**Product**
A two-armed, force-controlled collaborative robot on its own cabinet table, for assembling computer mainboards.

**Who needs it and why**
- The central automation team of an electronics group builds these stations for the group's own lines, 40 a year.
- Fitting coolers and plugging connectors still needs two careful hands. Staff must be able to work beside the station without a fence.

**The work**
- Micro-ATX mainboards, 244 x 244 mm.
- Processor coolers 90 mm across, with four push pins on a 75 mm square.
- A tool pointing straight down must reach every part of the board. The two arms must be able to hand parts over.
- The station must see all its workplaces without moving an arm.

**Performance**
- 3 kg at each tool flange, including everything mounted on it.
- Reach of at least 600 mm from shoulder to tool flange.
- Joint speed of 180 deg/s.
- Repeatability of 0.05 mm.

**Safety**
- The arms react to a touch anywhere along their length.
- Force and speed limits to PL d, category 3; ISO 10218-1 and ISO/TS 15066 apply.
- No arm drops when power fails. A trapped person can be freed with the arm power off.

**Fits into**
- Floor space of 2.0 x 1.3 m with the arms parked.
- Worktop 800 mm high, level with the neighbouring benches.
- Total mass under 300 kg.
- One 230 V, 10 A outlet; 1000 W averaged over a work cycle.
- Tool flange to ISO 9409-1-50-4-M6.

**Environment**
- Indoor assembly hall, 10 to 35 °C. Arms sealed to IP54.

**Cost**
- A premium machine, but no tooling that 40 stations a year cannot repay.
- The team services it, so one failed joint must not scrap an arm.

**Design reasoning**

## What the arm must hold up

The 3 kg at the flange include the tool. Gripper, adapter and camera take about 1.5 kg, which leaves 1.5 kg for work. The work hangs about 230 mm beyond the flange. The worst case is the level, stretched arm.

From the shoulder pitch axis, the links weigh on axis 2 with about 38 N m (estimate). The tool adds 1.5 x 9.81 x 0.81 = 12 N m and the work 1.5 x 9.81 x 0.92 = 14 N m. That makes 64 N m, and a few wrist poses add about 2.

## Where the arms stand, and other choices

Two arms stand on a Y-shaped column at the back of the table. Their pads lean 50° from upright, outward and forward. This puts the shoulder pitch axes 558 mm apart, 647 mm above the table and 234 mm in front of the column's centre. The board lies to the right, the cooler beside it and the parts tray to the left.

| Choice | Taken | Alternative | Why it loses |
|---|---|---|---|
| Mounting | Leaning on a column | Upright at the rear, at the same spacing | The board's far corner is 642 mm away; a downward tool reaches only hypot(589, 136) = 604 mm |
| Axes per arm | Six | Seven | Another size 17 drive adds 1.4 kg of bought parts at 0.29 m, or 4.0 N m; axis 2 has no more to give |
| Shoulder reducer | Size 20, 64 N m | Size 17, 39 N m | 64 N m is needed |
| Feeling force | Torque sensor in every joint | One six-axis sensor at the wrist | It cannot feel a touch on the elbow |
| Links | Sand castings | Milled from solid; die cast | A cutter cannot hollow the curved limbs; dies do not pay at 80 of each a year |

Upper arm and forearm each measure 290 mm along and 50 mm aside, so 294 mm from axis to axis. With the 103.5 mm flange distance and the 136 mm wrist offset, the reach is hypot(2 x 294.3 + 103.5, 136) = 705 mm.

## Twelve joints from one layout

Each joint is a closed cartridge: hollow strain wave reducer, frameless motor, brake, two absolute encoders and drive board. It is built and wired on the bench, then screwed into its link. The reducer's own crossed roller bearing carries the next link.

| Axis | Static need, N m | Reducer | Motor through it at 65 %, N m | Rated / peak, N m |
|---|---|---|---|---|
| 1 | 64 x sin 50° = 49 | 20, 120:1 | 0.9 x 120 x 0.65 = 70 | 64 / 113 |
| 2 | 64 to 66 | 20, 120:1 | 70 | 64 / 113 |
| 3 | about 31 | 17, 120:1 | 39 | 39 / 70 |
| 4 | about 11 | 14, 100:1 | 16 | 14 / 36 |
| 5 | about 9 | 14, 100:1 | 16 | 14 / 36 |
| 6 | under 2 | 14, 100:1 | 16 | 14 / 36 |

The spring-applied brakes hold 0.9 x 120 = 108 N m on axes 1 to 3 and 0.4 x 100 = 40 N m on the others.

On each reducer's output sits a four-spoke torque sensor. A slot splits every 10 mm spoke into two webs of 2.8 mm, which bend under torque. Each sensor carries two separate gauge bridges, one per safety channel.

## Column, table and cabinet

The column is 236 mm across with 7 mm walls. Eight M10 bolts pass through its foot, the top and the deck into a 12 mm steel seat welded to the frame, so the sheet top carries no bending. The frame is 40 x 2 tube with 30 x 2 braces over the feet and struts under the column. I estimate the first sway mode near 19 Hz, to be tested.

One emergency stop stands beside the column. That is about 1040 mm from the front edge, too far for staff there, so a second one stands at the middle of that edge, 80 mm in.

The head camera looks 53° down from about 710 mm above the table. At the rear edge of the board nest its half field is about 640 mm, and the nest ends 548 mm from the middle.

## Materials and processes

| Pieces | Material | Process and what it asks |
|---|---|---|
| Link housings, column | A356 | Sand cast round cores; 4 and 7 mm walls, seats milled |
| Link covers | Resin; PETG for the long upper arm | Printed, 2.4 mm walls, painted |
| Motor housings, output flanges, arm bases, tool rings, adapters | 6061-T6 | Turned, then drilled |
| Rotor shafts | C45 | Turned, bearing journal ground |
| Torque sensors | 7075-T6 | Turned, spokes milled |
| Frame | S235 | Sawn tube, welded and coated |
| Deck, top, hatch, floor | 5052-H32 | Laser-cut sheet and plate |
| Skins | DC01, 1.5 mm | Laser-cut, bent round the corners, ribbed |
| Neck and head shells | PETG | Printed in halves, 3 mm walls |
| Light bands | Acrylic | Laser-cut, bent hot |
| Tray and nests | Acetal | Cut and milled; soft, but must become a static-dissipative grade to spare the boards |

Reducers, motors, bearings, brakes, encoders, grippers, cameras, controllers and supplies are bought. The gripper opens to 95 mm, which leaves 2.5 mm a side round a cooler.

## Power and leads

Three ribbons run from board to board through the joints' centre tubes: 48 V, its return, and brake rail with signals. The gripper's and camera's leads run outside in a 20 mm sleeve, because the smallest tube has a bore of only 8 mm. The sleeve hangs in loops long enough for the full ranges of axes 1 to 4; over axes 5 and 6 this is to be tested.

With axes 1 to 3 at rated torque and full speed, an arm draws (64 + 64 + 39) x 3.14 / 0.65 / 48 = 17 A. Its controller allows 15 A lasting and 20 A for one move.

## Assembly and service

Weld and coat the frame, fit floor and electrics, then deck, top and column. Build the cartridges, screw them into the links, and join the links by screws reached through the cover openings and open ends; axis 4 takes eight screws round the elbow's rim. Bolt the finished arms to their pads; two dowels at uneven angles let each fit one way only. Tools, skins and fixtures come last.

A failed joint comes out as a cartridge after its cover is off and its link parted. Breaker, fuses and safety relay lie behind a rear hatch, the backup battery behind the front skin.

## Check against the brief

- **Floor space:** met; about 1730 x 1163 mm, with the hatch screws.
- **Worktop:** met; 800 mm, on levelling feet.
- **Mass:** to be weighed. The estimate is about 280 kg with braces, floor and ribs; above 300, the 10 mm deck, 51 kg of it, must be lightened.
- **Payload:** open. By estimate axis 2 needs 64 to 66 N m and has 64. Before release the links must become lighter or this drive stronger, by more than the likely error in the estimated link masses. Long level holds must also be tested for heating.
- **Reach:** met; 705 mm.
- **Downward tool over the whole board:** met by the right arm; with the gripper on, its wrist must stand 294 to 513 mm from the shoulder and reaches 604. The left one cannot reach the processor socket.
- **Handover:** to be tested; both arms reach the middle of the table, but the limits that keep them apart must let two grippers meet there.
- **View of the workplaces:** the field covers tray and nests; how far the arms shade them is to be tested.
- **Speed:** to be tested. Three heavily loaded axes run at 180 deg/s together only for a single move.
- **Repeatability:** to be tested. One step of the 19-bit output encoder is 2π x 705 / 2^19 = 0.008 mm at full reach.
- **Touch sensing, PL d and the two standards:** open. Two channels compare torque and position in every joint; their PL has still to be calculated. A push on the shoulder tube straight at axis 1 gives no torque to feel, so that tube must get a touch skin, which isn't in the model yet. The rest is to be tested.
- **Power failure:** met for an arm at rest, with 108 against 66 N m on axis 2. How far a moving arm sinks before it stops is to be tested.
- **Freeing a person:** to be tested. A key and selector release one brake while a button on that arm is held. From the mains alone their 24 V would free nobody in a power cut, so a battery backs up this circuit and the arm controllers, which read the selector. The controllers take 2 x 25 = 50 W and the key's 2 A fuse passes at most 48 W; 15 minutes of both use 98 / 4 = 25 of the battery's 50 Wh. A timer in the backup supply must end its output after these 15 minutes; otherwise the controllers would empty the battery each time the station is switched off. So they take only 50 / 4 = 12.5 Wh, and 37.5 are left for the next start. Once the timer has run out, nobody can be freed until the mains returns, so the key must be able to restart it. The brakes' normal feed stays off the battery, so they close when the mains fails.
- **10 to 35 °C:** to be tested; at 35 °C the sealed arms must still shed their motors' heat.
- **IP54:** to be tested. Every link cover has a gasket and every joint a lip seal. The tool flange is solid in its middle, because adapter and gripper would cover a bore there without a seal; it is screwed into the tool ring on a film of sealant.
- **Supply:** 230 V met. The average is estimated at 0.4 kW, to be tested; both arms at their lasting limit would take 2 x 15 x 48 = 1440 W, so the controllers must also cap the average. The 10 A are not shown: both arms at 20 A take 1920 of 2300 W, and the 24 V loads and all losses come on top, so the controllers must also limit what both arms draw together.
- **Tool flange:** met; ISO 9409-1-50-4-M6.
- **Board and cooler:** both fit their nests, the board in a 245 mm pocket, the pins in four holes on the 75 mm square. Pressing the pins home isn't shown: their force must be measured and set against the 14 / 0.136 = 103 N that axis 4 bears.
- **Joint replacement:** met by the cartridges.
- **Cost:** not costed. No piece needs a die or an injection mould, but patterns and core boxes for six castings must be priced.

Another weak spot must still be settled before release:
- The axes have no hard stops; only the controllers keep the arms off each other and the column. A single fault could run them together, so the safety controller holds the axis ranges and these clearances as two-channel limits. Not settled yet is how much working room the stopping distances cost: it has to be worked out, and the model leaves no room for them.

design.py (build123d, millimetres) builds the pieces and their assembly, and ends with product, the parts list, where each made piece names the folder of its shop programs. Part 1 of 5:

FILE: design.py
"""Dual-arm force-control assembly station: two six-axis arms on a Y column, a camera head and a cabinet table."""

import functools
import math
from bisect import bisect
from collections import defaultdict
from itertools import accumulate, pairwise
from types import SimpleNamespace as Sizes

from build123d import *


# ---- Axes of one arm. Both arms are the same; -1 is the one at -x, 1 the one at +x.
SHOULDER_H, UPPER_L, ELBOW_OFF, FORE_L, WRIST_OFF, FLANGE_OFF = 344, 290, 50, 290, 136, 103.5
UPPER_SPAN = math.hypot(UPPER_L, ELBOW_OFF)
UPPER_SLANT = math.degrees(math.atan2(ELBOW_OFF, UPPER_L))
POSE = {-1: (34, -8.5, 125.5, -58, 49.5, 133), 1: (-34, -6.5, -96.5, 50.5, -58, -119.5)}  # from the stretched arm
RANGES = ((-175, 175), (-135, 135), (-135, 175), (-175, 175), (-175, 175), (-175, 175))
SPEED, PAYLOAD, HANDS = 180, 3, {-1: "left", 1: "right"}

# ---- Links: seam 1 is measured from the pad, 2 and 3 from the arm's middle plane, 4 and 6 from axis 5, 5 from axis 4
SEAM_GAP = 1
SEAM_1, SEAM_2, SEAM_3, SEAM_4, SEAM_5, SEAM_6 = 86, 58, 52, 192, 68, 72
BASE_FOOT_R, BASE_R, BASE_RIM, BASE_FLARE = 71, 54, 7, 50
SHOULDER_R, ELBOW_R, FORE_R, FORE_NECK_R, BARREL_R, WRIST_R, WRIST_TOP_R = 56, 50, 43, 40, 45, 44, 41.5
BARREL_END, BARREL_ROUND, WRIST_TOP, CAP_H, CAP_R = 77, 30, 77, 8, 38
ELBOW_L = FORE_L - SEAM_4 - SEAM_GAP
ELBOW_SLANT = 27
CAST_WALL, COVER_WALL, GASKET_T, GASKET_FREE, SEAL_FREE = 4, 2.4, 1, 1.5, 1.4

BASE_BOLT_R, BASE_BOLT_SEAT, BASE_ROOM_R, DOWEL_D = 61.5, 10, 48, 6
BASE_TURN, BASE_DOWEL_TURNS = {-1: 25, 1: 155}, (0, 170)  # axis 1 counts from its base, which fits its pad one way only
BASE_PLATE_R, BASE_PLATE_T, BASE_PLATE_SEAT, BASE_PLATE_SCREW_R, BASE_PLUG_Z = 56, 3, 3.3, 51.5, (6, 65)
BASE_SOCKET = Sizes(d=20, pitch=1.5, thread=10, depth=16, collar=27, nose=23, proud=18, nut=24)  # M23 hybrid
RING_W, RING_T = 10, 1.2  # the blue ring
TOOL_RING_END, FLANGE_T = 100, 10
ISO_D, ISO_PILOT, ISO_CIRCLE, ISO_M = 63, 31.5, 50, 6  # ISO 9409-1-50-4-M6
MARK_D, MARK_DEPTH, MARK_IN, MARK_TURNS = 4, 0.3, 6, (180, 180, 0, 250, 180, 180)  # a zero mark on each side of each seam; the pairs meet in the stretched arm
WRIST_PLATE, WRIST_PLATE_Y, WRIST_PLATE_H = (30, 56, 5), -39, 2  # the raised field on the back of the wrist
BUTTON_Z, FITTING_L, FITTING_HOLE = 89, 6, 9
BUTTON, SOCKET = Sizes(d=10, pitch=0.75, turn=180, proud=5, grams=4), Sizes(d=8, pitch=0.5, turn=225, proud=2.5, grams=2)

# ---- The cable sleeve and its straps
SLEEVE_D, STRAP_W, STRAP_T = 20, 14, 1.6
BASE_STRAP_Z, BASE_STRAP_TURN, TOOL_STRAP_Z, TOOL_STRAP_TURN = 62, {-1: -105, 1: -75}, 20, 130
UPPER_STRAP_Z, FORE_STRAP_Z, FORE_STRAP_TURN = {-1: 150, 1: 90}, -120, {-1: -85, 1: -120}

# ---- Joint cartridges: z = 0 is the seat of the reducer's flange, +z the output
SMALL = Sizes(name="small", journal=15, bore=12, tube=10, bearing="6802", bearing_d=24, bearing_w=5, brake_d=56, disc_d=34, brake_nm=0.4, lead_r=21, brake_g=105,
              k5=(0.001, 0.009), h7=(0, 0.021))
LARGE = Sizes(name="large", journal=20, bore=16.5, tube=15, bearing="6804", bearing_d=32, bearing_w=7, brake_d=64, disc_d=44, brake_nm=0.9, lead_r=27, brake_g=150,
              k5=(0.002, 0.011), h7=(0, 0.025))
SLEEVE_FLANGE, SLEEVE_WALL, SHAFT_FLOOR, SHAFT_CUP, SHAFT_FLAT, ROTOR_M, HUB_T, HUB_PILOT, HUB_RECESS = 3, 2, 2, 3, 0.4, 2.5, 4, 4, 3
SENSOR_RIM, SPOKE_W, SPOKE_SLOT, WINDOW_R, SENSOR_N, SEAT_T, RIM_SCREW_TURNS = 4.5, 10, (7, 4.4), 3.2, 8, 9, (33, 57)
BRAKE_T, BRAKE_THREAD, POST_R, POST_H, BOARD_D, BOARD_T, BOARD_BORE, LEAD_D, NOTCH_W, NOTCH_R = 10, 4.6, 25, 5, 57, 1.6, 16, 5, 6, 18
GUIDE_L, GUIDE_WALL, GROMMET_SQUEEZE, GROMMET_BORE, GROMMET_L = 3, 1, 0.3, 6.5, 4
SENSOR_PLAY = {20: 0.1, 17: 0.1, 14: 0.03}  # the small sensor fits closely, because axis 4 holds it by its rim
PIN, PIN_L, PIN_PRESSED, PIN_SLIP, PRESS = 3, 10, 6, 0.03, 0.03  # one dowel clocks each bolted face of a joint
SPIGOT_PLAY = 0.08  # the output flange's spigot enters the reducer together with its dowel
RING_SEAT, RING_STEP, RING_WEB, RING_FACE, CHIP_H, TUBE_SKIM, TUBE_SEAT, TUBE_LIP = 3, 0.5, 1.8, 3.8, 0.6, 0.2, 4.4, 1
CASE_M, CASE_SUNK = 2.5, 0.2  # two countersunk screws close the cartridge
POCKET_CHAMFER = {14: 1.5}  # in the corner of the winding's pocket, where the brake's threads end behind it
BEARING_SHOULDER, JOURNAL_OVER, BEARING_PLAY, SCALLOP_D = 1.4, 0.006, 0.01, 6  # the rear bearing: journal k5, bore H7
SPRING_H, SPRING_FREE, SPRING_W, SPRING_T = 1.5, 1.9, 2, 0.3  # its wave spring, as fitted and free
FILM_T, FILM_TAIL_W, GAUGE_SOCKET = 0.2, 3, (2.9, 10, 4.3)  # JST SH, 8 poles, top entry
# The heat bridge of size 20: the radii and angles of its leg, and its tongue and pad by their corners, over the FETs, shunts and gate driver
BRIDGE_SIZE, BRIDGE_R, BRIDGE_TURNS, BRIDGE_SCREW_TURNS, BRIDGE_THREAD, BRIDGE_FILLET = 20, (32.5, 38.7), (205, 255), (215, 245), 6, 5.5
TONGUE_T, TONGUE_GAP, TONGUE, HEAT_PAD = 2.5, 2, ((-20.6, -23), (7.2, -9.6)), ((-18, -22.5), (7, -10))
# The drive board's plugs in the cartridge's frame: x, y, and the way that the mouth faces. The last two lie on its side toward the motor, with their mouths at the rim.
PLUGS = {"link bus": (0.6, 14.4, 90), "link signals": (-16.5, 13.9, 90), "tube bus": (17, 0, 180), "tube signals": (-15.6, 1, 0), "motor": (0, -16.9, 270), "lamp": (18.2, 14.5, 90),
         "button": (-21.9, 7, 180), "encoders": (22.4, 0, 0), "brake": (19.2, -11.6, 0)}
PLUG_H, PLUG_MOUTH, BOARD_NOTCH_Y, BOARD_NOTCH_R = 1.2, 4, 31, 6
CAPACITOR = Sizes(x=-16, y=-14.5, d=10, h=7.9, room=1.3)  # that of the DC link, on the board's back, and the room round it


def cartridge(**given):
    """A strain wave reducer and frameless motor by their catalogue sizes, and the places that follow from them."""
    d = Sizes(**given)
    d.sleeve, d.input_z = d.body + 2 * SLEEVE_WALL, d.out_z + 1 - d.length
    d.stack_top = d.input_z - SHAFT_FLOOR
    d.stack_end = d.stack_top - d.stack
    d.wall_z = d.stack_end - d.overhang - 1
    d.back = d.wall_z - 1 - d.rear.bearing_w
    d.bearing_stop = d.back + SPRING_H + d.rear.bearing_w
    d.brake_end = d.back - BRAKE_T
    d.reader_z = d.brake_end - POST_H - BOARD_T
    d.board_z = d.reader_z - POST_H - BOARD_T
    d.sensor_z = d.out_z + HUB_T
    d.link_z = d.sensor_z + d.sensor_t
    d.sensor_bore, d.pilot = d.sensor_pcd - 2 * SENSOR_RIM, d.rear.tube + 6
    return d


DRIVES = {
    20: cartridge(flange=95, flange_t=8, pcd=84, n=12, body=74, depth=25.5, out_z=19, length=51.5, bore=21, shaft=26, out_d=62, out_pcd=46, out_n=8, out_m=4, in_d=34, in_pcd=27.5,
                  stator=70, stack=12, overhang=5, gap_d=51, rotor_bore=40, rim=2, sensor=98, sensor_t=11, sensor_pcd=88, sensor_m=4, seam=20, lip=97, rear=LARGE,
                  ratio=120, gear_nm=52, motor_nm=0.9, rated=64, peak=113, rotor_screw="extra long", grams=(938, 276, 120, 222, 62)),
    17: cartridge(flange=84, flange_t=7, pcd=74, n=12, body=64, depth=28.5, out_z=20, length=56.5, bore=19, shaft=24, out_d=54, out_pcd=40, out_n=12, out_m=3, in_d=32, in_pcd=25.5,
                  stator=60, stack=10, overhang=4.5, gap_d=43, rotor_bore=33, rim=1.8, sensor=90, sensor_t=8, sensor_pcd=80, sensor_m=4, seam=-3, lip=0, rear=LARGE,
                  ratio=120, gear_nm=31, motor_nm=0.5, rated=39, peak=70, rotor_screw="long", grams=(680, 200, 105, 138, 40)),
    14: cartridge(flange=74, flange_t=7, pcd=64, n=8, body=54, depth=26, out_z=19, length=52.5, bore=14, shaft=18, out_d=45, out_pcd=34, out_n=8, out_m=3, in_d=27, in_pcd=20.5,
                  stator=50, stack=8, overhang=4, gap_d=35, rotor_bore=26, rim=1.6, sensor=78, sensor_t=8, sensor_pcd=70, sensor_m=3, seam=20, lip=77, rear=SMALL,
                  ratio=100, gear_nm=10, motor_nm=0.25, rated=14, peak=36, rotor_screw="short", grams=(483, 142, 74, 83, 24))}
SLOTS, POLES = 18, 16
AXIS_SIZES = (20, 20, 17, 14, 14, 14)

# ---- Gripper: z runs from its mounting face to the fingertips, +y is the camera's side
ADAPTER_L, ADAPTER_SEAT, ADAPTER_BORE, GRIP_SCREW_R, GRIP_SCREW_TURNS = 48, 8, 24, 26, (75, 105, 255, 285)
GRIP_FLANGE_T, GRIP_HALF, LINK_HALF, CARRIER_HALF, PIN_D = 8, 20, 10, 5, 4
INNER_PIVOT, OUTER_PIVOT, LINK_REACH, LEVER = (21, 106), (44, 97), (34, 45), 13
OPENING, PAD_Z, TIP_STEP, TIP_END, TIP_W, TIP_T, TIP_SCREW, LEAD = 95, 163, 179, 190, 18, 11.5, (54.8, 4.5), 2
BRACKET_T, BRACKET_W, BRACKET_Y, BRACKET_Z, BLOCK_W, BLOCK_H, BEND_R = 4, 40, 38, 90, 64, 12, 5
CAMERA_W, CAMERA_T, CAMERA_Y, CAMERA_SCREWS, CAMERA_WASHER_T = 90, 25, 60, 45, 0.5
BLOCK_D, BLOCK_HOLES, CAMERA_PLUG, GRIP_PLUG, GRIP_PLUG_AT = 20, (22, 4, 6), (7, 22), (10, 14), (35, 36)
TIP_BEVEL, CASE_HEADS = 2.5, (OUTER_PIVOT, (38, 108), (28, 50))  # the heads of pins and screws on the case's faces
COUPLING, COUPLING_NUT, COUPLING_AT, COUPLING_WAY = (5, 9, 48), (13, 14), (-33, 41, 4), (-0.2, 0, 1)  # in the gripper's lead: bore, diameter and length, and its nut
SPARE_PLUG, SPARE_PLUG_AT, SPARE_PLUG_WAY = (4, 9, 22), (42, 20, -16), (0.6, -0.7, -0.3)

# ---- Column, neck and head, from the middle of the column's foot
TABLE_H = 800
COLUMN_R, COLUMN_WALL, FORK_H, FOOT_R, FOOT_T, FOOT_BOLT_R = 118, 7, 342, 144, 12, 132
PAD_R, PAD_OUT, PAD_LEAN, PAD_FORWARD, PAD_BLEND, PAD_BORE = 74, 131, 50, 40, 20, 64
SPINE_T, SPINE_Y, SPINE_Z, SPINE_FOOT, SPINE_SCREWS, SPINE_PINS, SPINE_SEAT = 20, 40, 463, 36, (32, 48), (6, 14), 433
HEAD_TILT, HEAD_W, HEAD_T, HEAD_L, HEAD_CORNER = 38, 236, 80, 225, 28
HEAD_SWELL = (100, 2, 6, 2)  # so far back it is wider, thicker and higher by these
HEAD_AT = (0, -218, 690)  # middle of the head's mouth
PANEL_Y, PANEL_T, EYE_SPAN, EYE_D, EYE_Z = 30, 3, 145, 42, -4
SCANNER, SCANNER_Y, SCANNER_Z, SCANNER_PITCH, PLATE_T = (196, 80, 50), 10, -4, 15, 6  # it looks down more steeply than its shell, at the work
SHELL_WALL, SHELL_GAP = 3, 0.25
HEAD_VENT, HEAD_VENT_X, HEAD_VENT_PITCH, HEAD_VENTS = (50, 4), 37, 9, 5
NECK_SEAM_SCREWS, HEAD_SEAM_SCREW, COLUMN_SCREW_Z = (522, 582), 48, 160
NECK_SIDE_SCREWS, HEAD_SIDE_SCREWS = ((30, 552), (-20, 702)), ((152, 0), (185, 5))

# ---- Table, and the cabinet under it
TABLE_W, TABLE_D, TABLE_R, TABLE_Y = 1730, 1160, 300, -400
TOP_T, DECK_T, RIM_W, BAND_H, BAND_T, SKIN_IN, SKIN_T, SKIN_FOOT, SKIN_JOINT = 3, 10, 35, 18, 12, 3, 1.5, 60, 0.5
BAND_HOLE, BAND_SCREW_X, BAND_SCREW_Y, BAND_WASHER_T, BAND_GAP = 6.5, 200, 40, 0.8, 1  # the wide holes let the acrylic grow
RIB_W, RIB_T, RIB_END, RIB_Z, RAIL_CAP_T = 25, 3, 230, {"Front skin": (110, 760), "Rear skin": (110, 545, 760)}, 6  # flat bars on edge stiffen the skins
INLAY_Y, INLAY_R, INLAY_W, INLAY_OPEN = -360, 490, 12, 40
TUBE, TUBE_WALL, RAIL_Y, CROSS_X, FOOT_Y, FOOT_PLATE_T = 40, 2, 200, (-520, -170, 170, 520), 500, 12
BRACE, BRACE_LEAN, BRACE_APEX, STRUT_LEAN = 30, 35, 20, 25  # an A over each pair of feet, and two struts from the rear feet to the column
FLOOR_T, FLOOR_RAIL_X, FLOOR_RAIL_L, FLOOR_SCREW_PITCH, FOOT_PLATE = 2, (-820, 0, 820), 560, (250, 320), (60, 80)
HATCH, HATCH_T, HATCH_Z, HATCH_LAP, HATCH_VENTS = (600, 380), 3, 330, 25, (100, 4, 9, 12)  # the opening in the rear skin, and the slots that let the fan's air out
HATCH_EARTH_AT, FLOOR_EARTH_AT = (200, 200), (-400, 380)
REAR_EARTH_AT, FRONT_EARTH_AT = (400, 400), (-245, 220)  # on the rear skin, and on the front skin's flank
PANEL_EARTH_AT, DECK_EARTH_AT, SEAT_EARTH_AT = (-380, 250), (-300, 0), (-125, 125)
RIVET_NUTS, RIVET_HEAD = {5: (7, 12.5, 5.5), 6: (9, 14.5, 6.5)}, 1.2  # by thread: hole, length, threaded length
DECK_SCREW_Y, POST_SCREW_Z, PANEL_SCREW_X = (-500, 0, 500), (-240, 0, 240), (-470, 0, 470)
SEAT_PLATE_T, CABLE_HOLE, BOARD_PANEL = 12, 120, (980, 640, 6)
DECK_Z = TABLE_H - TOP_T - DECK_T
RAIL_L = TABLE_W - 2 * (SKIN_IN + SKIN_T)
TOP_CROSS_L, LOW_CROSS_L = (TABLE_D - 2 * (SKIN_IN + SKIN_T + end) for end in (RIB_W + 1, RAIL_CAP_T))  # the top ones back the ribs; the skins are screwed to the low ones
LOW_RAIL_Z = SKIN_FOOT + 1.5 * TUBE
POST_L = DECK_Z - 4 * TUBE - SKIN_FOOT
FAN_AT, INLET_AT, CONTROLS_Z = (-420, 620), (460, 300), 690  # on the rear skin
RESET = Sizes(d=22, pitch=1, thread=16, depth=37, collar=25, nose=17, proud=2.5, nut=25)  # all that are set in the rear skin
# The rear skin's controls and sockets, as sold and by their x
CONTROLS = {"Reset button": ("panel push button 22 mm with nut, momentary, flush, 5 A", 350), "Start button": ("panel push button 22 mm with nut, momentary, flush, green, 5 A", 290),
            "Mode switch": ("key switch 22 mm with nut, two positions, two channels", 410), "Brake release key": ("key switch 22 mm with nut, left, off, right, key free at off, 5 A", 520),
            "Axis selector": ("rotary switch 22 mm with nut, six positions", 470), "Guard socket": ("panel socket 22 mm with nut, M12, 8 poles, with bridging plug", -120),
            "Network socket": ("panel feed-through 22 mm with nut, RJ45", 60), "USB socket": ("panel feed-through 22 mm with nut, USB", 0),
            "Pendant socket": ("panel socket 22 mm with nut, 17 poles, with bridging plug", -60)}
# Work on the table: size, middle
TRAY, TRAY_AT, TRAY_BLOCK, TRAY_BLOCKS = (310, 210, 8), (-214, -530), (21, 50, 34), ((-30, 20), (47, 20))
TRAY_DISH, FIXTURE_NOTCH, FIXTURE_NOTCH_IN = (190, 1.5), (60, 20, 2), 50  # a round recess in the tray; two notches under each fixture's front edge
COOLER_NEST, COOLER_NEST_AT, COOLER_AT, COOLER_D = (282, 230, 19, 16), (117, -512), (40, 0), 92
BOARD_NEST, BOARD_NEST_AT, MAINBOARD = (286, 286, 17, 17), (405, -470), 244  # micro-ATX
NEST_STEP, NEST_POCKET, NEST_GRIP, NEST_BORE, WASHER_T, FIXTURE_SCREW_IN = 14, 2, 16, 13, 1.6, 32
MAINBOARD_R, MAINBOARD_T, PROCESSOR_AT, PROCESSOR_H, BACK_PLATE = 1, 1.6, (-68, -30), 7, (48, 56, 2.2)
PUSH_PINS, PUSH_PIN_D, PUSH_PIN_HOLE, PUSH_PIN_TIP = 75, 5, 4, 3  # LGA 115x cooler mount
BOARD_POCKET, NEST_LEDGE, NEST_RECESS, NEST_RELIEF, NEST_CORNER = 1, 6, 8, 12, 10.5  # under the board there is room for its leads
NEST_LAND, LAND_PIN_HOLE, COOLER_PIN_HOLE = 92, 7, (10, 15)  # a land bears the board round the socket and each push pin
CABLE_MOUNTS, MOUNT_H, MOUNT_SLOT_Z, TIE, TIE_T = ((-180, -10, 25), (-285, -60, 35), (-390, -170, 60)), 5, 3, (9.4, 6.4, 3.6), 0.9  # x, y and turn; the tie's loop inside, and its width
LIGHT_BAR_X, LIGHT_BAR_IN = (-250, 440), 22
SENSOR_BOX, SENSOR_BOXES, STOP_BOX, STOPS_AT, DRIVER_AT = (47, 47, 52), ((-501, -515), (-452, -515)), 75, ((190, 60), (0, -900)), (-310, -250)  # one stop beside the column, one at the front edge

# Metric threads: pitch, clearance hole, cap head across
THREADS = {2.5: (0.45, 2.7, 4.5), 3: (0.5, 3.4, 5.5), 4: (0.7, 4.5, 7), 5: (0.8, 5.5, 8.5), 6: (1, 6.6, 10), 8: (1.25, 9, 13), 10: (1.5, 11, 16), 12: (1.75, 13.5, 18)}
EDGE = 0.4  # lead-in on turned edges
UP, DOWN = (Align.CENTER, Align.CENTER, Align.MIN), (Align.CENTER, Align.CENTER, Align.MAX)


# ======================================================================== outer shapes of the links
AROUND = 36


def hoop(point):
    """Points round a section; point(c, s) gets the cosine and sine, and c = 1 is the outside of a bend."""
    return [Vector(point(-math.cos(t), math.sin(t))) for t in (k * math.tau / AROUND for k in range(AROUND))]


def across(c, front, mid, back, full=0.0, rounder=0.0):
    """Depth of a section from its front over its widest line to its back; full makes it squarer, and its front is so much rounder."""
    return mid + (back - front) / 2 * c * (1 + (full - rounder * (1 - c) / 2) * (1 - c * c) / 2) + ((back + front) / 2 - mid) * c * c


def barrel_hoop(r, depth, z=0.0, way=1, turn=0.0):
    """Round a joint's axis along y; depth is a y, or (front, mid, back, full) where the barrel turns the corner."""
    points = hoop(lambda c, s: (r * s, across(c, *depth) if isinstance(depth, tuple) else depth, -way * r * c))
    return [p.rotate(Axis.Y, turn) + Vector(0, 0, z) for p in points]


def limb_hoop(z, half, depth, tilt=0.0, x=0.0, turn=0.0):
    """Across a limb along z, half wide; its back lies lower than its front by twice the tilt."""
    return [p.rotate(Axis.Y, turn) for p in hoop(lambda c, s: (x + half * s, across(c, *depth), z - tilt * c))]


def flow(hoops, count):
    """A smooth solid from the first hoop to the last, whose corners the hoops between steer."""
    mix = lambda a, b, t: [p + (q - p) * t for p, q in zip(a, b)]
    for _ in range(4):
        hoops = [hoops[0], *(mix(a, b, t) for a, b in pairwise(hoops) for t in (0.25, 0.75)), hoops[-1]]
    run = [0, *accumulate(sum((q - p).length for p, q in zip(a, b)) for a, b in pairwise(hoops))]
    spots = [(bisect(run, s := run[-1] * k / count) - 1, s) for k in range(1, count)]
    even = [hoops[0], *(mix(hoops[i], hoops[i + 1], (s - run[i]) / (run[i + 1] - run[i])) for i, s in spots), hoops[-1]]
    skin = Face.make_surface_from_array_of_points([[*h, h[0]] for h in even], tol=0.04, min_deg=3, max_deg=3)
    return Solid(Shell([skin, *(Face(Wire([e])) for e in skin.edges() if (e @ 0 - e @ 1).length < 1e-3)]))


def inset(depth, wall):
    way = math.copysign(wall, depth[2] - depth[0])
    return (depth[0] + way, depth[1], depth[2] - way, *depth[3:])


def round_limb(z, r, x=0.0):
    return limb_hoop(z, r, (-r, 0, r), x=x)


# Each body below is a link's outside, or with a wall the room in it; past lengthens its open ends.
@functools.cache
def shoulder_body(wall=0.0, past=0.0):
    """Axis 2 along y through the origin, the tube along +z to the seam of axis 1."""
    r, end = SHOULDER_R - wall, SHOULDER_H - SEAM_1 - SEAM_GAP
    head = inset((-47, 18, 61, 0.7), wall)
    return flow([barrel_hoop(r, -SEAM_2 - past), barrel_hoop(r, (-53 + wall / 2, -18, 8)), barrel_hoop(r, head),
                 limb_hoop(46, r, head, tilt=44), limb_hoop(125, 51 - wall, inset((-48, 4, 53, 0.1), wall)),
                 round_limb(175, 51.5 - wall), round_limb(220, BASE_R - wall), round_limb(end + past, BASE_R - wall)], 60)


@functools.cache
def upper_arm_body(wall=0.0, past=0.0):
    """Axis 2 along y through the origin, axis 3 at z = UPPER_SPAN."""
    r, s, far = SHOULDER_R - wall, ELBOW_R - wall, UPPER_SPAN
    low, high = inset((-70, -104, -146, 0.9, 0.5), wall), inset((-66, -104, -145, 1, 0.5), wall)
    return flow([barrel_hoop(r, -SEAM_2 - SEAM_GAP + past), barrel_hoop(r, (-64 - wall / 2, -82, -102)), barrel_hoop(r, low),
                 limb_hoop(40, r, low, tilt=42), limb_hoop(112, 42 - wall, inset((-68, -102, -135, 0.5), wall)),
                 limb_hoop(far - 105, 40 - wall, inset((-67, -102, -134, 0.5), wall)), limb_hoop(far - 34, s, high, tilt=-40),
                 barrel_hoop(s, high, far, -1), barrel_hoop(s, (-59 - wall / 2, -80, -102), far, -1), barrel_hoop(s, -SEAM_3 + past, far, -1)], 72)


@functools.cache
def elbow_body(wall=0.0, past=0.0):
    """Axis 3 along y through the origin, axis 4 along z at x = -ELBOW_OFF."""
    r, turn = ELBOW_R - wall, -ELBOW_SLANT
    head = inset((-42, 4, 47, 0.5), wall)
    return flow([barrel_hoop(r, SEAM_GAP - SEAM_3 - past, turn=turn), barrel_hoop(r + 1.3, (-47 + wall / 2, -22, -2), turn=turn), barrel_hoop(r + 1.9, head, turn=turn),
                 limb_hoop(34, r - 2.5, head, tilt=26, turn=turn), round_limb(ELBOW_L - 22, FORE_R - wall, -ELBOW_OFF),
                 round_limb(ELBOW_L + past, FORE_R - wall, -ELBOW_OFF)], 40)


def flare(r, half, low, high):
    """The last hoops of a tube that comes along z and flares into a barrel of radius r about y, from low to high along it."""
    corner = hoop(lambda c, s: (half * s, (half - 3) * c, -math.sqrt((r + 1.5) ** 2 - (half * s) ** 2)))
    foot = hoop(lambda c, s: ((r - 2) * math.sin(a := 1.8 * math.asin(0.82 * s)), across(c, low, 0, high), -(r - 2) * math.cos(a)))
    return [corner, foot, [Vector(p.X * 0.6, p.Y * 0.3, 0.4 * r) for p in foot]]


@functools.cache
def forearm_body(wall=0.0, past=0.0):
    """Axis 5 along y through the origin, the tube along -z to the seam of axis 4."""
    r = BARREL_R - wall
    tube = flow([round_limb(-SEAM_4 - past, FORE_R - wall), round_limb(-152, FORE_R - wall), round_limb(-112, FORE_NECK_R - 1 - wall), *flare(r + 0.5, r + 1.2, -54 + wall, 86 - 3 * wall)], 60)
    with BuildPart() as link:
        with BuildSketch(Plane.YZ) as half:
            Polygon((wall - BARREL_END, 0), (SEAM_5 + 20, 0), (SEAM_5 + 20, r), (wall - BARREL_END, r), align=None)
            fillet(half.vertices().group_by(Axis.X)[0].sort_by(Axis.Y)[-1], BARREL_ROUND - wall)
        revolve(axis=Axis.Y)
        add(tube)
        split(bisect_by=Plane.XZ.offset(-SEAM_5 - past))
    return link.part.solid()


@functools.cache
def wrist_body(wall=0.0, past=0.0):
    """Axis 6 along y through the origin, toward the flange; the stub along -z to the seam of axis 5."""
    r, end = WRIST_R - wall, WRIST_OFF - SEAM_5 - SEAM_GAP
    stub = flow([round_limb(-end - past, BARREL_R - wall), round_limb(3 - end, BARREL_R - wall), *flare(r + 0.5, r + 1.2, -74 + wall, 84 - 2 * wall)], 44)
    with BuildPart() as link:
        with BuildSketch(Plane.YZ):
            with BuildLine():
                side = Polyline((-45, r), (SEAM_6 + 20, r), (SEAM_6 + 20, 0), (wall - WRIST_TOP, 0), (wall - WRIST_TOP, WRIST_TOP_R - wall))
                TangentArc(side @ 0, side @ 1, tangent=(-1, 0))
            make_face()
        revolve(axis=Axis.Y)
        add(stub)
        split(bisect_by=Plane.XZ.offset(-SEAM_6 - past))
    return link.part.solid()


def link_frames(side):
    """The place of the base and of links 1 to 6."""
    q = POSE[side]
    moves = (Rot(0, 0, q[0]), Pos(0, 0, SHOULDER_H) * Rot(0, q[1], 0), Pos(ELBOW_OFF, 0, UPPER_L) * Rot(0, q[2], 0),
             Pos(-ELBOW_OFF, 0, FORE_L) * Rot(0, 0, q[3]), Rot(0, q[4], 0), Pos(0, WRIST_OFF, 0) * Rot(0, 0, q[5]))
    return list(accumulate(moves, lambda a, b: a * b, initial=Pos(0, 0, TABLE_H) * base_place(side)))


def pad_place(side):
    return Pos(0, 0, FORK_H) * Rot(0, 0, side * (90 - PAD_FORWARD) - 90) * Rot(0, PAD_LEAN, 0) * Pos(0, 0, PAD_OUT)


def base_place(side):
    return pad_place(side) * Rot(0, 0, BASE_TURN[side])


# Where each casting lies in its link's frame
IN_SHOULDER = Pos(0, 0, SHOULDER_H) * Rot(0, 180, 0)
IN_UPPER_ARM = Rot(0, UPPER_SLANT, 0)
IN_WRIST = Pos(0, WRIST_OFF, 0) * Location(Plane((0, 0, 0), x_dir=(-1, 0, 0), z_dir=(0, 1, 0)))
IN_HEAD = Pos(*HEAD_AT) * Rot(HEAD_TILT, 0, 0)  # the head runs back along its +y
IN_SCANNER = Pos(0, PANEL_Y + PANEL_T / 2, EYE_Z) * Rot(SCANNER_PITCH, 0, 0)  # in the head, between the panel's windows


@functools.cache
def head_body(wall=0.0, past=0.0):
    far, wider, thicker, lift = HEAD_SWELL
    rows = ((-past, HEAD_W, HEAD_T, 0), (far, HEAD_W + wider, HEAD_T + thicker, lift), (150, HEAD_W, HEAD_T + thicker, lift), (HEAD_L - wall, 176, HEAD_T - 6, 0))
    with BuildPart() as head:
        for y, w, t, lift in rows:
            with BuildSketch(Plane.XZ.offset(-y)):
                with Locations((0, lift)):
                    RectangleRounded(w - 2 * wall, t - 2 * wall, HEAD_CORNER - wall - (10 if y > 200 else 0))
        loft(ruled=True)
    return head.part.solid()


@functools.cache
def neck_body(wall=0.0, past=0.0):
    rows = ((425 - past, 25, 0, 72), (520, 41, -10, 70), (618, 54, -32, 60), (672, 60, -76, 42), (732, 68, -130, 10), (812 + past, 70, -165, -45))
    return flow([hoop(lambda c, s: (across(s, wall - half, 0, half - wall, 0.6), across(c, front + wall, (front + back) / 2, back - wall, 0.6), z)) for z, half, front, back in rows], 30)


@functools.cache
def column_body(wall=0.0):
    r = COLUMN_R - wall
    with BuildPart() as column:
        with BuildSketch(Plane.YZ):
            with BuildLine():
                side = Polyline((0, FORK_H + r), (0, -wall), (r, -wall), (r, FORK_H))
                RadiusArc(side @ 1, side @ 0, -r)
            make_face()
        revolve(axis=Axis.Z)
        for side in POSE:
            with Locations(pad_place(side) * Pos(0, 0, -2 * wall)):
                Cylinder(PAD_R - wall, 80, align=(Align.CENTER, Align.CENTER, Align.MAX), rotation=(0, 0, 180 + side * 60))
        if not wall:
            fillet([e for e in column.edges() if e.geom_type == GeomType.BSPLINE and abs(e.center().X) > 1], PAD_BLEND)
    return column.part.solid()


# ======================================================================== common features and standard parts
def eased(profile):
    """An (r, z) outline, counter-clockwise, with a lead-in chamfer on each square outside corner."""
    out = []
    for a, b, c in zip(profile[-1:] + profile[:-1], profile, profile[1:] + profile[:1]):
        u, v = Vector(b) - Vector(a), Vector(c) - Vector(b)
        if b[0] > 0 and abs(u.dot(v)) < 1e-6 and u.cross(v).Z > 0 and min(u.length, v.length) > 1.9 * EDGE:
            out += [tuple(Vector(b) - u.normalized() * EDGE)[:2], tuple(Vector(b) + v.normalized() * EDGE)[:2]]
        else:
            out.append(b)
    return out


def turned(profile):
    with BuildPart(mode=Mode.PRIVATE) as body:
        with BuildSketch(Plane.XZ):
            Polygon(*profile, align=None)
        revolve(axis=Axis.Z)
    return body.part


def ring(inner, outer, low, high):
    """By its diameters, along z."""
    return turned([(inner / 2, low), (outer / 2, low), (outer / 2, high), (inner / 2, high)])


def circle_of(r, count, z=0.0, start=0.0):
    return [Pos(0, 0, z) * Rot(0, 0, start + 360 * k / count) * Pos(r, 0, 0) for k in range(count)]


def frame(origin, z_dir, x_dir=(1, 0, 0)):
    return Location(Plane(origin, x_dir=x_dir, z_dir=z_dir))


def way(at, local=(0, 0, 1)):
    return tuple((at * Pos(*local)).position - at.position)


FLIP = Rot(180, 0, 0)


def drill(places, d, depth):
    """Holes that go down from each place."""
    with Locations(*places):
        Cylinder(d / 2, depth, align=DOWN, mode=Mode.SUBTRACT)


def pilot_depth(m, depth):
    return depth + 3 * THREADS[m][0]


def blind_taps(places, m, depth):
    """Threads of that depth, with the tap drill's run and point under them."""
    core, floor = (m - THREADS[m][0]) / 2, -pilot_depth(m, depth)
    hole = turned([(0, floor - 0.6 * core), (core, floor), (core, -depth), (m / 2, -depth), (m / 2, 0), (0, 0)])
    add([at * hole for at in places], mode=Mode.SUBTRACT)


def countersinks(places, m, depth, sunk=0.0):
    """For ISO 10642 heads."""
    head, hole = 1.12 * m + sunk, THREADS[m][1] / 2
    sink = turned([(0, -depth), (hole, -depth), (hole, hole - head), (head, 0), (head, 1), (0, 1)])
    add([at * sink for at in places], mode=Mode.SUBTRACT)


def tapped(places, m, depth):
    """The threads of a bought part, as the parts list names them."""
    return [{"male": False, "d": m, "pitch": THREADS[m][0], "from": tuple(at.position), "to": tuple((at * Pos(0, 0, -depth)).position)} for at in places]


@functools.cache
def make_screw(standard, m, length):
    r, tip = m / 2, 0.12 * m
    head, top = {"ISO4762": ([(r, 0), (THREADS[m][2] / 2, 0), (THREADS[m][2] / 2, 0.9 * m), (THREADS[m][2] / 2 - 0.1 * m, m)], m),
                 "ISO7380": ([(r, 0), (0.94 * m, 0), (0.94 * m, 0.1 * m), (0.75 * m, 0.36 * m), (0.42 * m, 0.55 * m)], 0.55 * m),
                 "ISO10642": ([(r, -0.62 * m), (1.12 * m, 0)], 0)}[standard]
    with BuildPart() as screw:
        add(turned([(0, -length), (r - tip, -length), (r, tip - length), *head, (0, top)]))
        with BuildSketch(Plane.XY.offset(top)):
            RegularPolygon((0.4 if standard == "ISO4762" else 0.31) * m, 6, major_radius=False)
        extrude(amount=-0.42 * m, mode=Mode.SUBTRACT)
    return screw.part


def make_dowel(d, length):
    return turned(eased([(0, 0), (d / 2, 0), (d / 2, length), (0, length)]))


# ======================================================================== joint cartridges
def flange_holes(d, z):
    return circle_of(d.pcd / 2, d.n, z)


def hub_holes(d, z):
    return circle_of(d.out_pcd / 2, d.out_n, z, 180 / d.out_n)


def input_holes(d, z):
    return [at * FLIP for at in circle_of(d.in_pcd / 2, 6, z)]


def sensor_holes(d, z):
    return [at * FLIP for at in circle_of(d.sensor_pcd / 2, SENSOR_N, z, 180 / SENSOR_N)]


def radial_holes(d, r):
    return [at * Rot(0, 90, 0) for turn in RIM_SCREW_TURNS for at in circle_of(r, 4, d.sensor_z + d.sensor_t / 2, turn)]


def post_holes(z, start=60):
    return [at * FLIP for at in circle_of(POST_R, 3, z, start)]


brake_holes = lambda z: post_holes(z, 0)
case_screws = lambda d, z: [at * FLIP for at in circle_of(d.pcd / 2 + 1, 2, z, 90 + 180 / d.n)]
bridge_screws = lambda z: [Rot(0, 0, turn) * Pos(sum(BRIDGE_R) / 2, 0, z) * FLIP for turn in BRIDGE_SCREW_TURNS]
gauge_socket = lambda d: Rot(0, 0, 180 + 360 / d.out_n * (d.out_n // 6)) * Pos(d.pilot / 2 + 2.5, 0, d.link_z)  # before the gap between two hub screws
# The dowels: reducer, motor housing and casting to each other; reducer, output flange and sensor to each other; sensor to the driven link
case_pin = lambda d, z: Rot(0, 0, 180 / d.n) * Pos(d.pcd / 2, 0, z)
hub_pin = lambda d, z: Pos(d.out_pcd / 2, 0, z)
rim_pin = lambda d, z: Rot(0, 0, 45) * Pos(d.sensor_pcd / 2, 0, z)
PIN_PROUD, HUB_PIN_PROUD = PIN_L - PIN_PRESSED, (PIN_L - HUB_T) / 2
CASE_PIN_ROOM = 0.1  # the reducer is centred by its pilot and held by its screws; the dowel only clocks it


def make_reducer_housing(size):
    d = DRIVES[size]
    r, inner = d.body / 2, d.shaft / 2 + 0.45
    with BuildPart() as case:
        add(turned([(inner, -d.depth), (r - 0.8, -d.depth), (r, 0.8 - d.depth), (r, 0), (d.flange / 2, 0), (d.flange / 2, d.flange_t), (r, d.flange_t),
                    (r, d.out_z - 1), (d.out_d / 2 + 0.45, d.out_z - 1), (d.out_d / 2 + 0.45, 2), (inner, 2)]))
        drill(flange_holes(d, d.flange_t), 3.5, d.flange_t)
        drill([case_pin(d, d.flange_t)], PIN + CASE_PIN_ROOM, d.flange_t)
        drill(case_screws(d, 0), CASE_M, d.flange_t)
    return case.part


def make_reducer_output(size):
    """The flexspline's side, on the unit's crossed roller bearing."""
    d = DRIVES[size]
    floor = d.out_z - HUB_RECESS
    with BuildPart() as disc:
        add(turned([(d.shaft / 2 + 0.45, 2.3), (d.out_d / 2, 2.3), (d.out_d / 2, d.out_z), (d.shaft / 2 + 2.5, d.out_z), (d.shaft / 2 + 2.5, floor), (d.shaft / 2 + 0.45, floor)]))
        drill(hub_holes(d, d.out_z), d.out_m, 1.5 * d.out_m)
        drill([hub_pin(d, d.out_z)], PIN + PIN_SLIP, HUB_PIN_PROUD + 1)
    return disc.part


def make_wave_generator(size):
    d = DRIVES[size]
    with BuildPart() as shaft:
        add(turned(eased([(d.bore / 2, d.input_z), (d.in_d / 2, d.input_z), (d.in_d / 2, -d.depth - 0.4), (d.shaft / 2, -d.depth - 0.4), (d.shaft / 2, d.out_z + 1), (d.bore / 2, d.out_z + 1)])))
        drill(input_holes(d, d.input_z), ROTOR_M, 4.5)
    return shaft.part


def make_stator(size):
    d = DRIVES[size]
    r, coil, gap = d.stator / 2, d.stator / 2 - d.rim - 0.5, d.gap_d / 2
    low, high = d.stack_end - d.overhang, d.stack_top + d.overhang
    with BuildPart() as stator:
        add(turned([(gap + 0.5, low), (coil - 1, low), (coil, low + 1), (coil, d.stack_end), (r - 0.3, d.stack_end), (r, d.stack_end + 0.3), (r, d.stack_top), (coil, d.stack_top),
                    (coil, high - 1), (coil - 1, high), (gap + 0.5, high), (gap + 0.5, d.stack_top), (gap, d.stack_top), (gap, d.stack_end), (gap + 0.5, d.stack_end)]))
        with Locations((0, 0, low), (0, 0, high)):
            with PolarLocations((gap + coil) / 2, SLOTS):  # between the coils
                Box(coil - gap + 2, 1, 2 * d.overhang - 2, mode=Mode.SUBTRACT)
    return stator.part


def make_rotor(size):
    d = DRIVES[size]
    r = d.gap_d / 2 - 0.6
    with BuildPart() as rotor:
        add(ring(d.rotor_bore, 2 * r, d.stack_end, d.stack_top))
        with Locations((0, 0, d.stack_end)):
            with PolarLocations(r, POLES):  # between the magnets
                Box(4, 0.6, d.stack, align=UP, mode=Mode.SUBTRACT)
    return rotor.part


def motor_housing_profile(size):
    d = DRIVES[size]
    seat, stator, pocket = (d.rear.bearing_d + BEARING_PLAY) / 2, d.stator / 2 + 0.025, d.stator / 2 - d.rim + 0.5
    corner = [(pocket, d.wall_z + c), (pocket - c, d.wall_z)] if (c := POCKET_CHAMFER.get(size)) else [(pocket, d.wall_z)]
    return eased([(seat, d.back), (d.sleeve / 2 - 0.02, d.back), (d.sleeve / 2 - 0.02, -SLEEVE_FLANGE), (d.flange / 2, -SLEEVE_FLANGE), (d.flange / 2, 0),
                  (d.body / 2 + 0.015, 0), (d.body / 2 + 0.015, -d.depth - 1), (stator, -d.depth - 1), (stator, d.stack_end), (pocket, d.stack_end), *corner, (seat, d.wall_z)])


def lead_hole(d):
    return Pos(0, -d.rear.lead_r, d.back) * FLIP


def lead_wall(size):
    return DRIVES[size].wall_z - DRIVES[size].back + POCKET_CHAMFER.get(size, 0)


def make_motor_housing(size):
    d = DRIVES[size]
    with BuildPart() as sleeve:
        add(turned(motor_housing_profile(size)))
        drill(flange_holes(d, 0), THREADS[3][1], SLEEVE_FLANGE)
        drill([case_pin(d, 0)], PIN, SLEEVE_FLANGE)
        countersinks(case_screws(d, -SLEEVE_FLANGE), CASE_M, SLEEVE_FLANGE, CASE_SUNK)
        blind_taps(brake_holes(d.back), 2.5, BRAKE_THREAD)
        drill([lead_hole(d)], LEAD_D, lead_wall(size) + 1)
        if size == BRIDGE_SIZE:
            blind_taps(bridge_screws(d.back), 3, BRIDGE_THREAD)
    return sleeve.part


BRIDGE_Z = DRIVES[BRIDGE_SIZE].board_z + BOARD_T + TONGUE_GAP


def heat_bridge_outline():
    (x0, y0), (x1, y1) = TONGUE
    first, last = (Vector(2 * BRIDGE_R[1], 0).rotate(Axis.Z, turn) for turn in BRIDGE_TURNS)
    nook = last * (y0 / last.Y)
    with BuildSketch(mode=Mode.PRIVATE) as outline:
        Polygon((x1, y0), (x1, y1), (x0, y1), first, last, nook, align=None)
        Circle(BRIDGE_R[1], mode=Mode.INTERSECT)
        fillet(outline.vertices().sort_by_distance(nook)[0], BRIDGE_FILLET)
    return outline.sketch


def make_heat_bridge():
    """It takes the power stage's 3.6 W to the motor housing, and so to the casting: 4.7 K/W with its pad."""
    d, outline = DRIVES[BRIDGE_SIZE], Pos(0, 0, BRIDGE_Z) * heat_bridge_outline()
    with BuildPart() as bridge:
        extrude(outline, amount=d.back - BRIDGE_Z, dir=(0, 0, 1))
        drill([Pos(0, 0, d.back)], 2 * BRIDGE_R[0], d.back - BRIDGE_Z - TONGUE_T)
        drill(bridge_screws(BRIDGE_Z), THREADS[3][1], d.back - BRIDGE_Z)
    return bridge.part


def make_heat_pad():
    """The parts on the board press 1 mm into it."""
    (x0, y0), (x1, y1) = HEAT_PAD
    with BuildPart() as pad:
        with Locations((x0, y0, BRIDGE_Z)):
            Box(x1 - x0, y1 - y0, TONGUE_GAP, align=(Align.MIN, Align.MIN, Align.MAX))
    return pad.part


def shaft_end(d):
    return d.brake_end - RING_WEB


def nose_d(d):
    return d.rear.journal - 2 * RING_STEP + PRESS


def rotor_shaft_profile(size, stock=0.0):
    """stock is left on the journal and the nose for grinding."""
    d = DRIVES[size]
    journal, collar = (d.rear.journal + JOURNAL_OVER) / 2 + stock, d.rear.journal / 2 + BEARING_SHOULDER
    seat, cup = d.rotor_bore / 2 - 0.015, max(d.in_d + 4, d.rotor_bore + 3) / 2
    nose, shoulder = nose_d(d) / 2 + stock, d.brake_end + RING_SEAT  # the motor's encoder ring is pressed against this step
    return eased([(d.rear.bore / 2, shaft_end(d)), (nose, shaft_end(d)), (nose, shoulder), (journal, shoulder), (journal, d.bearing_stop), (collar, d.bearing_stop), (collar, d.stack_end),
                  (seat, d.stack_end), (seat, d.stack_top), (cup, d.stack_top), (cup, d.input_z + SHAFT_CUP), (d.in_d / 2 + 0.015, d.input_z + SHAFT_CUP), (d.in_d / 2 + 0.015, d.input_z),
                  (d.rear.bore / 2, d.input_z)])


scallops = lambda d: [at * FLIP for at in circle_of((d.rear.journal + SCALLOP_D) / 2 + 0.3, 6, d.bearing_stop)]  # the screws' heads pass the bearing's shoulder


def make_rotor_shaft(size):
    d = DRIVES[size]
    with BuildPart() as shaft:
        add(turned(rotor_shaft_profile(size)))
        drill(input_holes(d, d.stack_end), THREADS[ROTOR_M][1], d.stack + SHAFT_FLOOR)
        drill(scallops(d), SCALLOP_D, d.stack_end - d.bearing_stop)
        with Locations((d.rear.journal / 2 - SHAFT_FLAT + 2, 0, d.back - 0.2)):  # the flat that drives the brake disc
            Box(4, d.rear.journal, 20, align=DOWN, mode=Mode.SUBTRACT)
    return shaft.part


def make_bearing_ring(rear, inner):
    span = rear.bearing_d - rear.journal
    low, high = (rear.journal / 2, rear.journal / 2 + 0.16 * span) if inner else (rear.journal / 2 + 0.16 * span + 0.15, rear.bearing_d / 2)
    with BuildPart() as race:
        add(turned(eased([(low, 0), (high, 0), (high, rear.bearing_w), (low, rear.bearing_w)])))
        with Locations((0, 0, rear.bearing_w / 2)):
            Torus((rear.bearing_d + rear.journal) / 4, 0.125 * span + (0.02 if inner else 0), mode=Mode.SUBTRACT if inner else Mode.ADD)
    return race.part


def make_wave_spring(rear):
    """Drawn free. It stands on the brake, and presses the bearing's floating outer ring toward the reducer with 40 N."""
    outer, swing = rear.bearing_d / 2 - 0.15, (SPRING_FREE - SPRING_T) / 2
    wave = lambda r: Edge.make_spline([Vector(r * math.cos(a), r * math.sin(a), (SPRING_H - SPRING_T) / 2 + swing * math.cos(4 * a)) for a in (k * math.tau / 32 for k in range(32))], periodic=True)
    with BuildPart() as spring:
        add(Solid.extrude(Face.make_surface_from_curves(wave(outer - SPRING_W), wave(outer)), (0, 0, SPRING_T)))
    return spring.part


def lead_notch(start, width):
    with Locations((0, -start - 20, 0)):
        Box(width, 40, 100, mode=Mode.SUBTRACT)


def make_brake_body(rear):
    """Friction plate, armature, springs and coil; its face is z = 0."""
    bore, room = rear.bearing_d / 2 - 1.5, rear.disc_d / 2 + 0.5
    with BuildPart() as body:
        add(turned([(bore, -BRAKE_T), (rear.brake_d / 2, -BRAKE_T), (rear.brake_d / 2, 0), (bore, 0), (bore, -1.2), (room, -1.2), (room, -3.4), (bore, -3.4)]))
        drill(brake_holes(-BRAKE_T), THREADS[2.5][1], BRAKE_T)
        drill(post_holes(-BRAKE_T), 2.5, 6)
        lead_notch(rear.lead_r - LEAD_D / 2, NOTCH_W)
    return body.part


def make_brake_disc(rear):
    bore, hub, end = rear.journal / 2 + 0.01, rear.journal / 2 + 1.3, RING_SEAT + 0.4 - BRAKE_T
    with BuildPart() as disc:
        add(turned([(bore, end), (hub, end), (hub, -3.3), (rear.disc_d / 2, -3.3), (rear.disc_d / 2, -1.3), (hub, -1.3), (hub, -0.6), (bore, -0.6)]))
        with BuildSketch(Plane.XY.offset(-0.6)):
            Circle(bore + 0.5)
            split(bisect_by=Plane.YZ.offset(bore - SHAFT_FLAT))
        extrude(amount=end + 0.6)
    return disc.part


def make_motor_encoder_ring(rear):
    """From the brake's back; dished, so that its track lies level with that of the output ring. Two threads take a puller."""
    bore, hub = rear.journal / 2 - RING_STEP, rear.journal / 2 + 1.3
    with BuildPart() as disc:
        add(turned([(bore, -RING_WEB), (15, -RING_WEB), (15, -RING_FACE), (19, -RING_FACE), (19, -0.5), (hub, -0.5), (hub, RING_SEAT), (bore, RING_SEAT)]))
        drill(circle_of(13, 2), 2, RING_WEB)
    return disc.part


RING_HUB_END, RING_HUB_WALL = -POST_H - GUIDE_L, 1
ring_hub = lambda rear: rear.tube + 2 * RING_HUB_WALL

def make_output_encoder_ring(rear):
    """Its hub is pressed over the centre tube's end as far as a lip, which also keeps the leads off the tube's edge. A puller grips behind the hub's step."""
    bore, lip, hub, stop = (rear.tube - TUBE_SKIM) / 2, rear.tube / 2 - 1, ring_hub(rear) / 2, RING_HUB_END + TUBE_LIP
    groove = [(hub, -POST_H), (hub - 0.4, -POST_H), (hub - 0.4, -RING_FACE)]
    return turned([(lip + 0.6, RING_HUB_END), (hub - 0.3, RING_HUB_END), (hub, RING_HUB_END + 0.3), *groove, (13.5, -RING_FACE), (13.5, stop + TUBE_SEAT), (bore, stop + TUBE_SEAT),
                   (bore, stop), (lip, stop), (lip, stop - 0.4)])


def make_tube_guide(rear):
    """A plain bush in the read board, in which the output ring's hub runs."""
    bore, outside = ring_hub(rear) / 2 + 0.02, ring_hub(rear) / 2 + GUIDE_WALL
    return turned(eased([(bore, -GUIDE_L), (outside, -GUIDE_L), (outside, 0), (bore, 0)]))


def make_read_board(rear):
    with BuildPart() as board:
        add(ring(ring_hub(rear) + 2 * GUIDE_WALL + 0.05, BOARD_D, 0, BOARD_T))
        drill(post_holes(0), THREADS[2.5][1], BOARD_T)
        lead_notch(NOTCH_R, 2 * NOTCH_W)
        with Locations((0, 17, BOARD_T), (-11.5, 0, BOARD_T), (11.5, 0, BOARD_T)):  # one chip for the motor; two opposite ones for the output, whose mean is free of sideways play
            Box(3, 3, CHIP_H, align=UP)
    return board.part


def make_drive_board():
    """Its circuit stands on +z, toward the motor, and the plugs of the bus and the motor face away from it. The motor's leads pass the notch."""
    with BuildPart() as board:
        add(ring(BOARD_BORE, BOARD_D, 0, BOARD_T))
        drill(circle_of(POST_R, 3, BOARD_T), THREADS[2.5][1], BOARD_T)
        drill([Pos(0, BOARD_NOTCH_Y, BOARD_T)], 2 * BOARD_NOTCH_R, BOARD_T)
    return board.part


def make_standoff():
    with BuildPart() as post:
        with BuildSketch():
            RegularPolygon(2, 6, major_radius=False)
        extrude(amount=POST_H)
        Cylinder(1.25, 5, align=DOWN)
        drill([Pos(0, 0, POST_H)], 2.5, 4.2)
    return post.part


def output_flange_profile(size):
    d = DRIVES[size]
    bore, lip, relief, spigot, pilot = (d.rear.tube - TUBE_SKIM) / 2, d.rear.tube / 2 - 1.5, d.shaft / 2 + 0.8, d.shaft / 2 + 2.5 - SPIGOT_PLAY / 2, d.pilot / 2 - 0.015
    low, top, stop = d.out_z - HUB_RECESS + 0.5, d.sensor_z + HUB_PILOT, centre_tube_ends(d)[1]
    return eased([(relief, low), (spigot, low), (spigot, d.out_z), (d.out_d / 2, d.out_z), (d.out_d / 2, d.sensor_z), (pilot, d.sensor_z),
                  (pilot, top), (lip, top), (lip, stop), (bore, stop), (bore, d.out_z + 1.6), (relief, d.out_z + 1.6)])


def make_output_flange(size):
    d = DRIVES[size]
    with BuildPart() as flange:
        add(turned(output_flange_profile(size)))
        drill(hub_holes(d, d.sensor_z), THREADS[d.out_m][1], HUB_T)
        drill([hub_pin(d, d.sensor_z)], PIN, HUB_T)
    return flange.part


def centre_tube_ends(d):
    return d.brake_end + RING_HUB_END + TUBE_LIP, d.sensor_z + HUB_PILOT - TUBE_LIP


def centre_tube_end(rear):
    """The (r, z) outside of either end, from its face at z = 0: a lead-in, the seat that is turned to size, and the run-out."""
    seat = (rear.tube - TUBE_SKIM + PRESS) / 2
    return [(seat - 0.3, 0), (seat, -0.3), (seat, -TUBE_SEAT - 2), (rear.tube / 2, -TUBE_SEAT - 2.5)]


def make_centre_tube(size):
    d = DRIVES[size]
    (low, high), end, bore = centre_tube_ends(d), centre_tube_end(d.rear), d.rear.tube / 2 - 1
    return turned([(bore, low), *((r, low - z) for r, z in end), *((r, high + z) for r, z in end[::-1]), (bore, high)])


def torque_sensor_profile(size):
    d = DRIVES[size]
    rim = (d.sensor - SENSOR_PLAY[size]) / 2
    return eased([(d.pilot / 2, d.sensor_z), (rim, d.sensor_z), (rim, d.link_z), (d.pilot / 2, d.link_z)])


def sensor_windows(d):
    """Between hub, rim and four spokes, and a slot in each spoke, which leaves it two webs."""
    with BuildSketch(mode=Mode.PRIVATE) as windows:
        Circle(d.sensor_bore / 2)
        Circle(d.out_d / 2, mode=Mode.SUBTRACT)
        Rectangle(d.sensor, SPOKE_W, mode=Mode.SUBTRACT)
        Rectangle(SPOKE_W, d.sensor, mode=Mode.SUBTRACT)
        fillet(windows.vertices(), WINDOW_R)
        with PolarLocations((d.sensor_bore + d.out_d) / 4, 4):
            SlotOverall(*SPOKE_SLOT)
    return windows.sketch


def make_torque_sensor(size):
    d = DRIVES[size]
    with BuildPart() as sensor:
        add(turned(torque_sensor_profile(size)))
        extrude(sensor_windows(d), amount=d.link_z, mode=Mode.SUBTRACT)
        drill(hub_holes(d, d.link_z), THREADS[d.out_m][1], d.sensor_t)
        drill(sensor_holes(d, d.sensor_z), THREADS[d.sensor_m][1], d.sensor_t)
        drill([hub_pin(d, d.link_z)], PIN + PIN_SLIP, d.sensor_t)
        drill([rim_pin(d, d.link_z)], PIN, PIN_PRESSED)
        if size == AXIS_SIZES[3]:  # the elbow takes it by its rim
            drill(radial_holes(d, d.sensor / 2), 3, (d.sensor - d.sensor_bore) / 2 + 1)
    return sensor.part


def make_gauge_bridge(size):
    """A film ring with eight tabs, on the sensor's open side, and a tail to its socket on the hub. Each tab has a gauge of both bridges, bonded on a web's flank at the hub,
    at half height: there torque bends the webs most, and tilt not at all."""
    d, socket = DRIVES[size], gauge_socket(DRIVES[size])
    windows = [f for f in sensor_windows(d).faces() if f.area > 50]
    with BuildPart() as film:
        with BuildSketch(Plane.XY.offset(d.link_z)):
            Circle(d.out_d / 2 + 1.6)
            Circle(d.out_d / 2 + 0.4, mode=Mode.SUBTRACT)
        extrude(amount=FILM_T)
        with BuildSketch(Plane.XY.offset(d.link_z + FILM_T)):
            add(windows)
            add([offset(f, -FILM_T, mode=Mode.PRIVATE) for f in windows], mode=Mode.SUBTRACT)
            Circle(d.out_d / 2 + WINDOW_R + 0.6, mode=Mode.INTERSECT)
            Circle(d.out_d / 2 + 0.8, mode=Mode.SUBTRACT)
        extrude(amount=-d.sensor_t / 2 - 1.5)
        with Locations(socket):
            Box((d.out_d - d.pilot) / 2 - 1.5, FILM_TAIL_W, FILM_T, align=(Align.MIN, Align.CENTER, Align.MIN))
            Box(*GAUGE_SOCKET, align=UP)
            with Locations((0, 0, 1.3)):
                Box(GAUGE_SOCKET[0] - 1, GAUGE_SOCKET[1] - 1, GAUGE_SOCKET[2], align=UP, mode=Mode.SUBTRACT)
    return film.part


def make_cable_bush(bore, hole, length, head=0):
    """A rubber bush, larger than the hole that it is pressed into as far as its head; its bore is flared at both ends."""
    r, out, top = bore / 2, hole / 2 + GROMMET_SQUEEZE, length + head
    lip = [(out, length), (out + head, length)] if head else []
    return turned([(r + 0.8, 0), (out - 0.5, 0), (out, 1), *lip, (out + head, top), (r + 0.8, top), (r, top - 1), (r, 1)])


def make_face_seal(size):
    """Its back is bonded to the driven link. Its lip is drawn free: the other link's face bends it back to the seam's width."""
    d = DRIVES[size]
    inner, outer, back = d.sensor / 2 + 0.3, d.sensor / 2 + 3, d.seam + SEAM_GAP
    tip = back - SEAL_FREE
    return turned([(inner, back), (inner, back - 0.7), (outer - 0.3, tip), (outer, tip), (outer, tip + 0.25), (inner + 0.8, back - 0.55), (inner + 0.8, back - 0.35), (outer, back - 0.35), (outer, back)])


def make_nutted_fitting(f):
    """A button or socket that a nut holds in a sheet; its collar lies on z = 0."""
    r = f.d / 2
    return turned([(0, -f.depth), (r - 1, -f.depth), (r - 1, -f.thread), (r, -f.thread), (r, 0), (f.collar / 2, 0), (f.collar / 2, 2), (f.nose / 2, 2), (f.nose / 2, f.proud), (0, f.proud)])


# ======================================================================== links
# Where each cartridge sits in the piece that holds its stator, and in the piece that it drives
LIP = DRIVES[20].seam
STATOR_AT = (frame((0, 0, SHOULDER_H - SEAM_1 - SEAM_GAP - LIP), (0, 0, 1)), frame((0, LIP - SEAM_2, 0), (0, -1, 0)),
             frame((0, -SEAM_3 - DRIVES[17].seam, UPPER_SPAN), (0, 1, 0)), frame((0, 0, LIP - SEAM_4), (0, 0, -1), (-1, 0, 0)),
             frame((0, SEAM_5 - LIP, 0), (0, 1, 0)), frame((0, SEAM_6 - LIP, 0), (0, 1, 0)))
OUTPUT_AT = (frame((0, 0, SEAM_1 + SEAM_GAP + LIP), (0, 0, -1)), frame((0, LIP - SEAM_2, 0), (0, -1, 0)),
             frame((0, -SEAM_3 - DRIVES[17].seam, 0), (0, 1, 0)), frame((-ELBOW_OFF, 0, FORE_L - SEAM_4 + LIP), (0, 0, -1)),
             frame((0, 0, SEAM_5 - LIP - WRIST_OFF), (0, 0, 1)), frame((0, 0, SEAM_6 - LIP), (0, 0, 1)))
LIMB_R = (BASE_R, SHOULDER_R, ELBOW_R, FORE_R, BARREL_R, WRIST_R)  # at the six seams
# A cover's seam is the xy plane of "at", and it lies on the +z side, up to y = end. Its screws stand at (x, y).
COVER_GRIP, COVER_BOSS, COVER_THREAD, COVER_GAP, WRIST_SEAM, WRIST_SLOPE, WRIST_PAD, WRIST_SCREW_X = 5, 13, 7, 0.6, 19, 44, -13, 34.5
COVER_HOLE, COVER_STOP, WEB_SUNK, WEB_SPAN = 3.8, 5.8, 1.5, (62, 236)
both = lambda *spots: [(s * x, y) for x, y in spots for s in (-1, 1)]
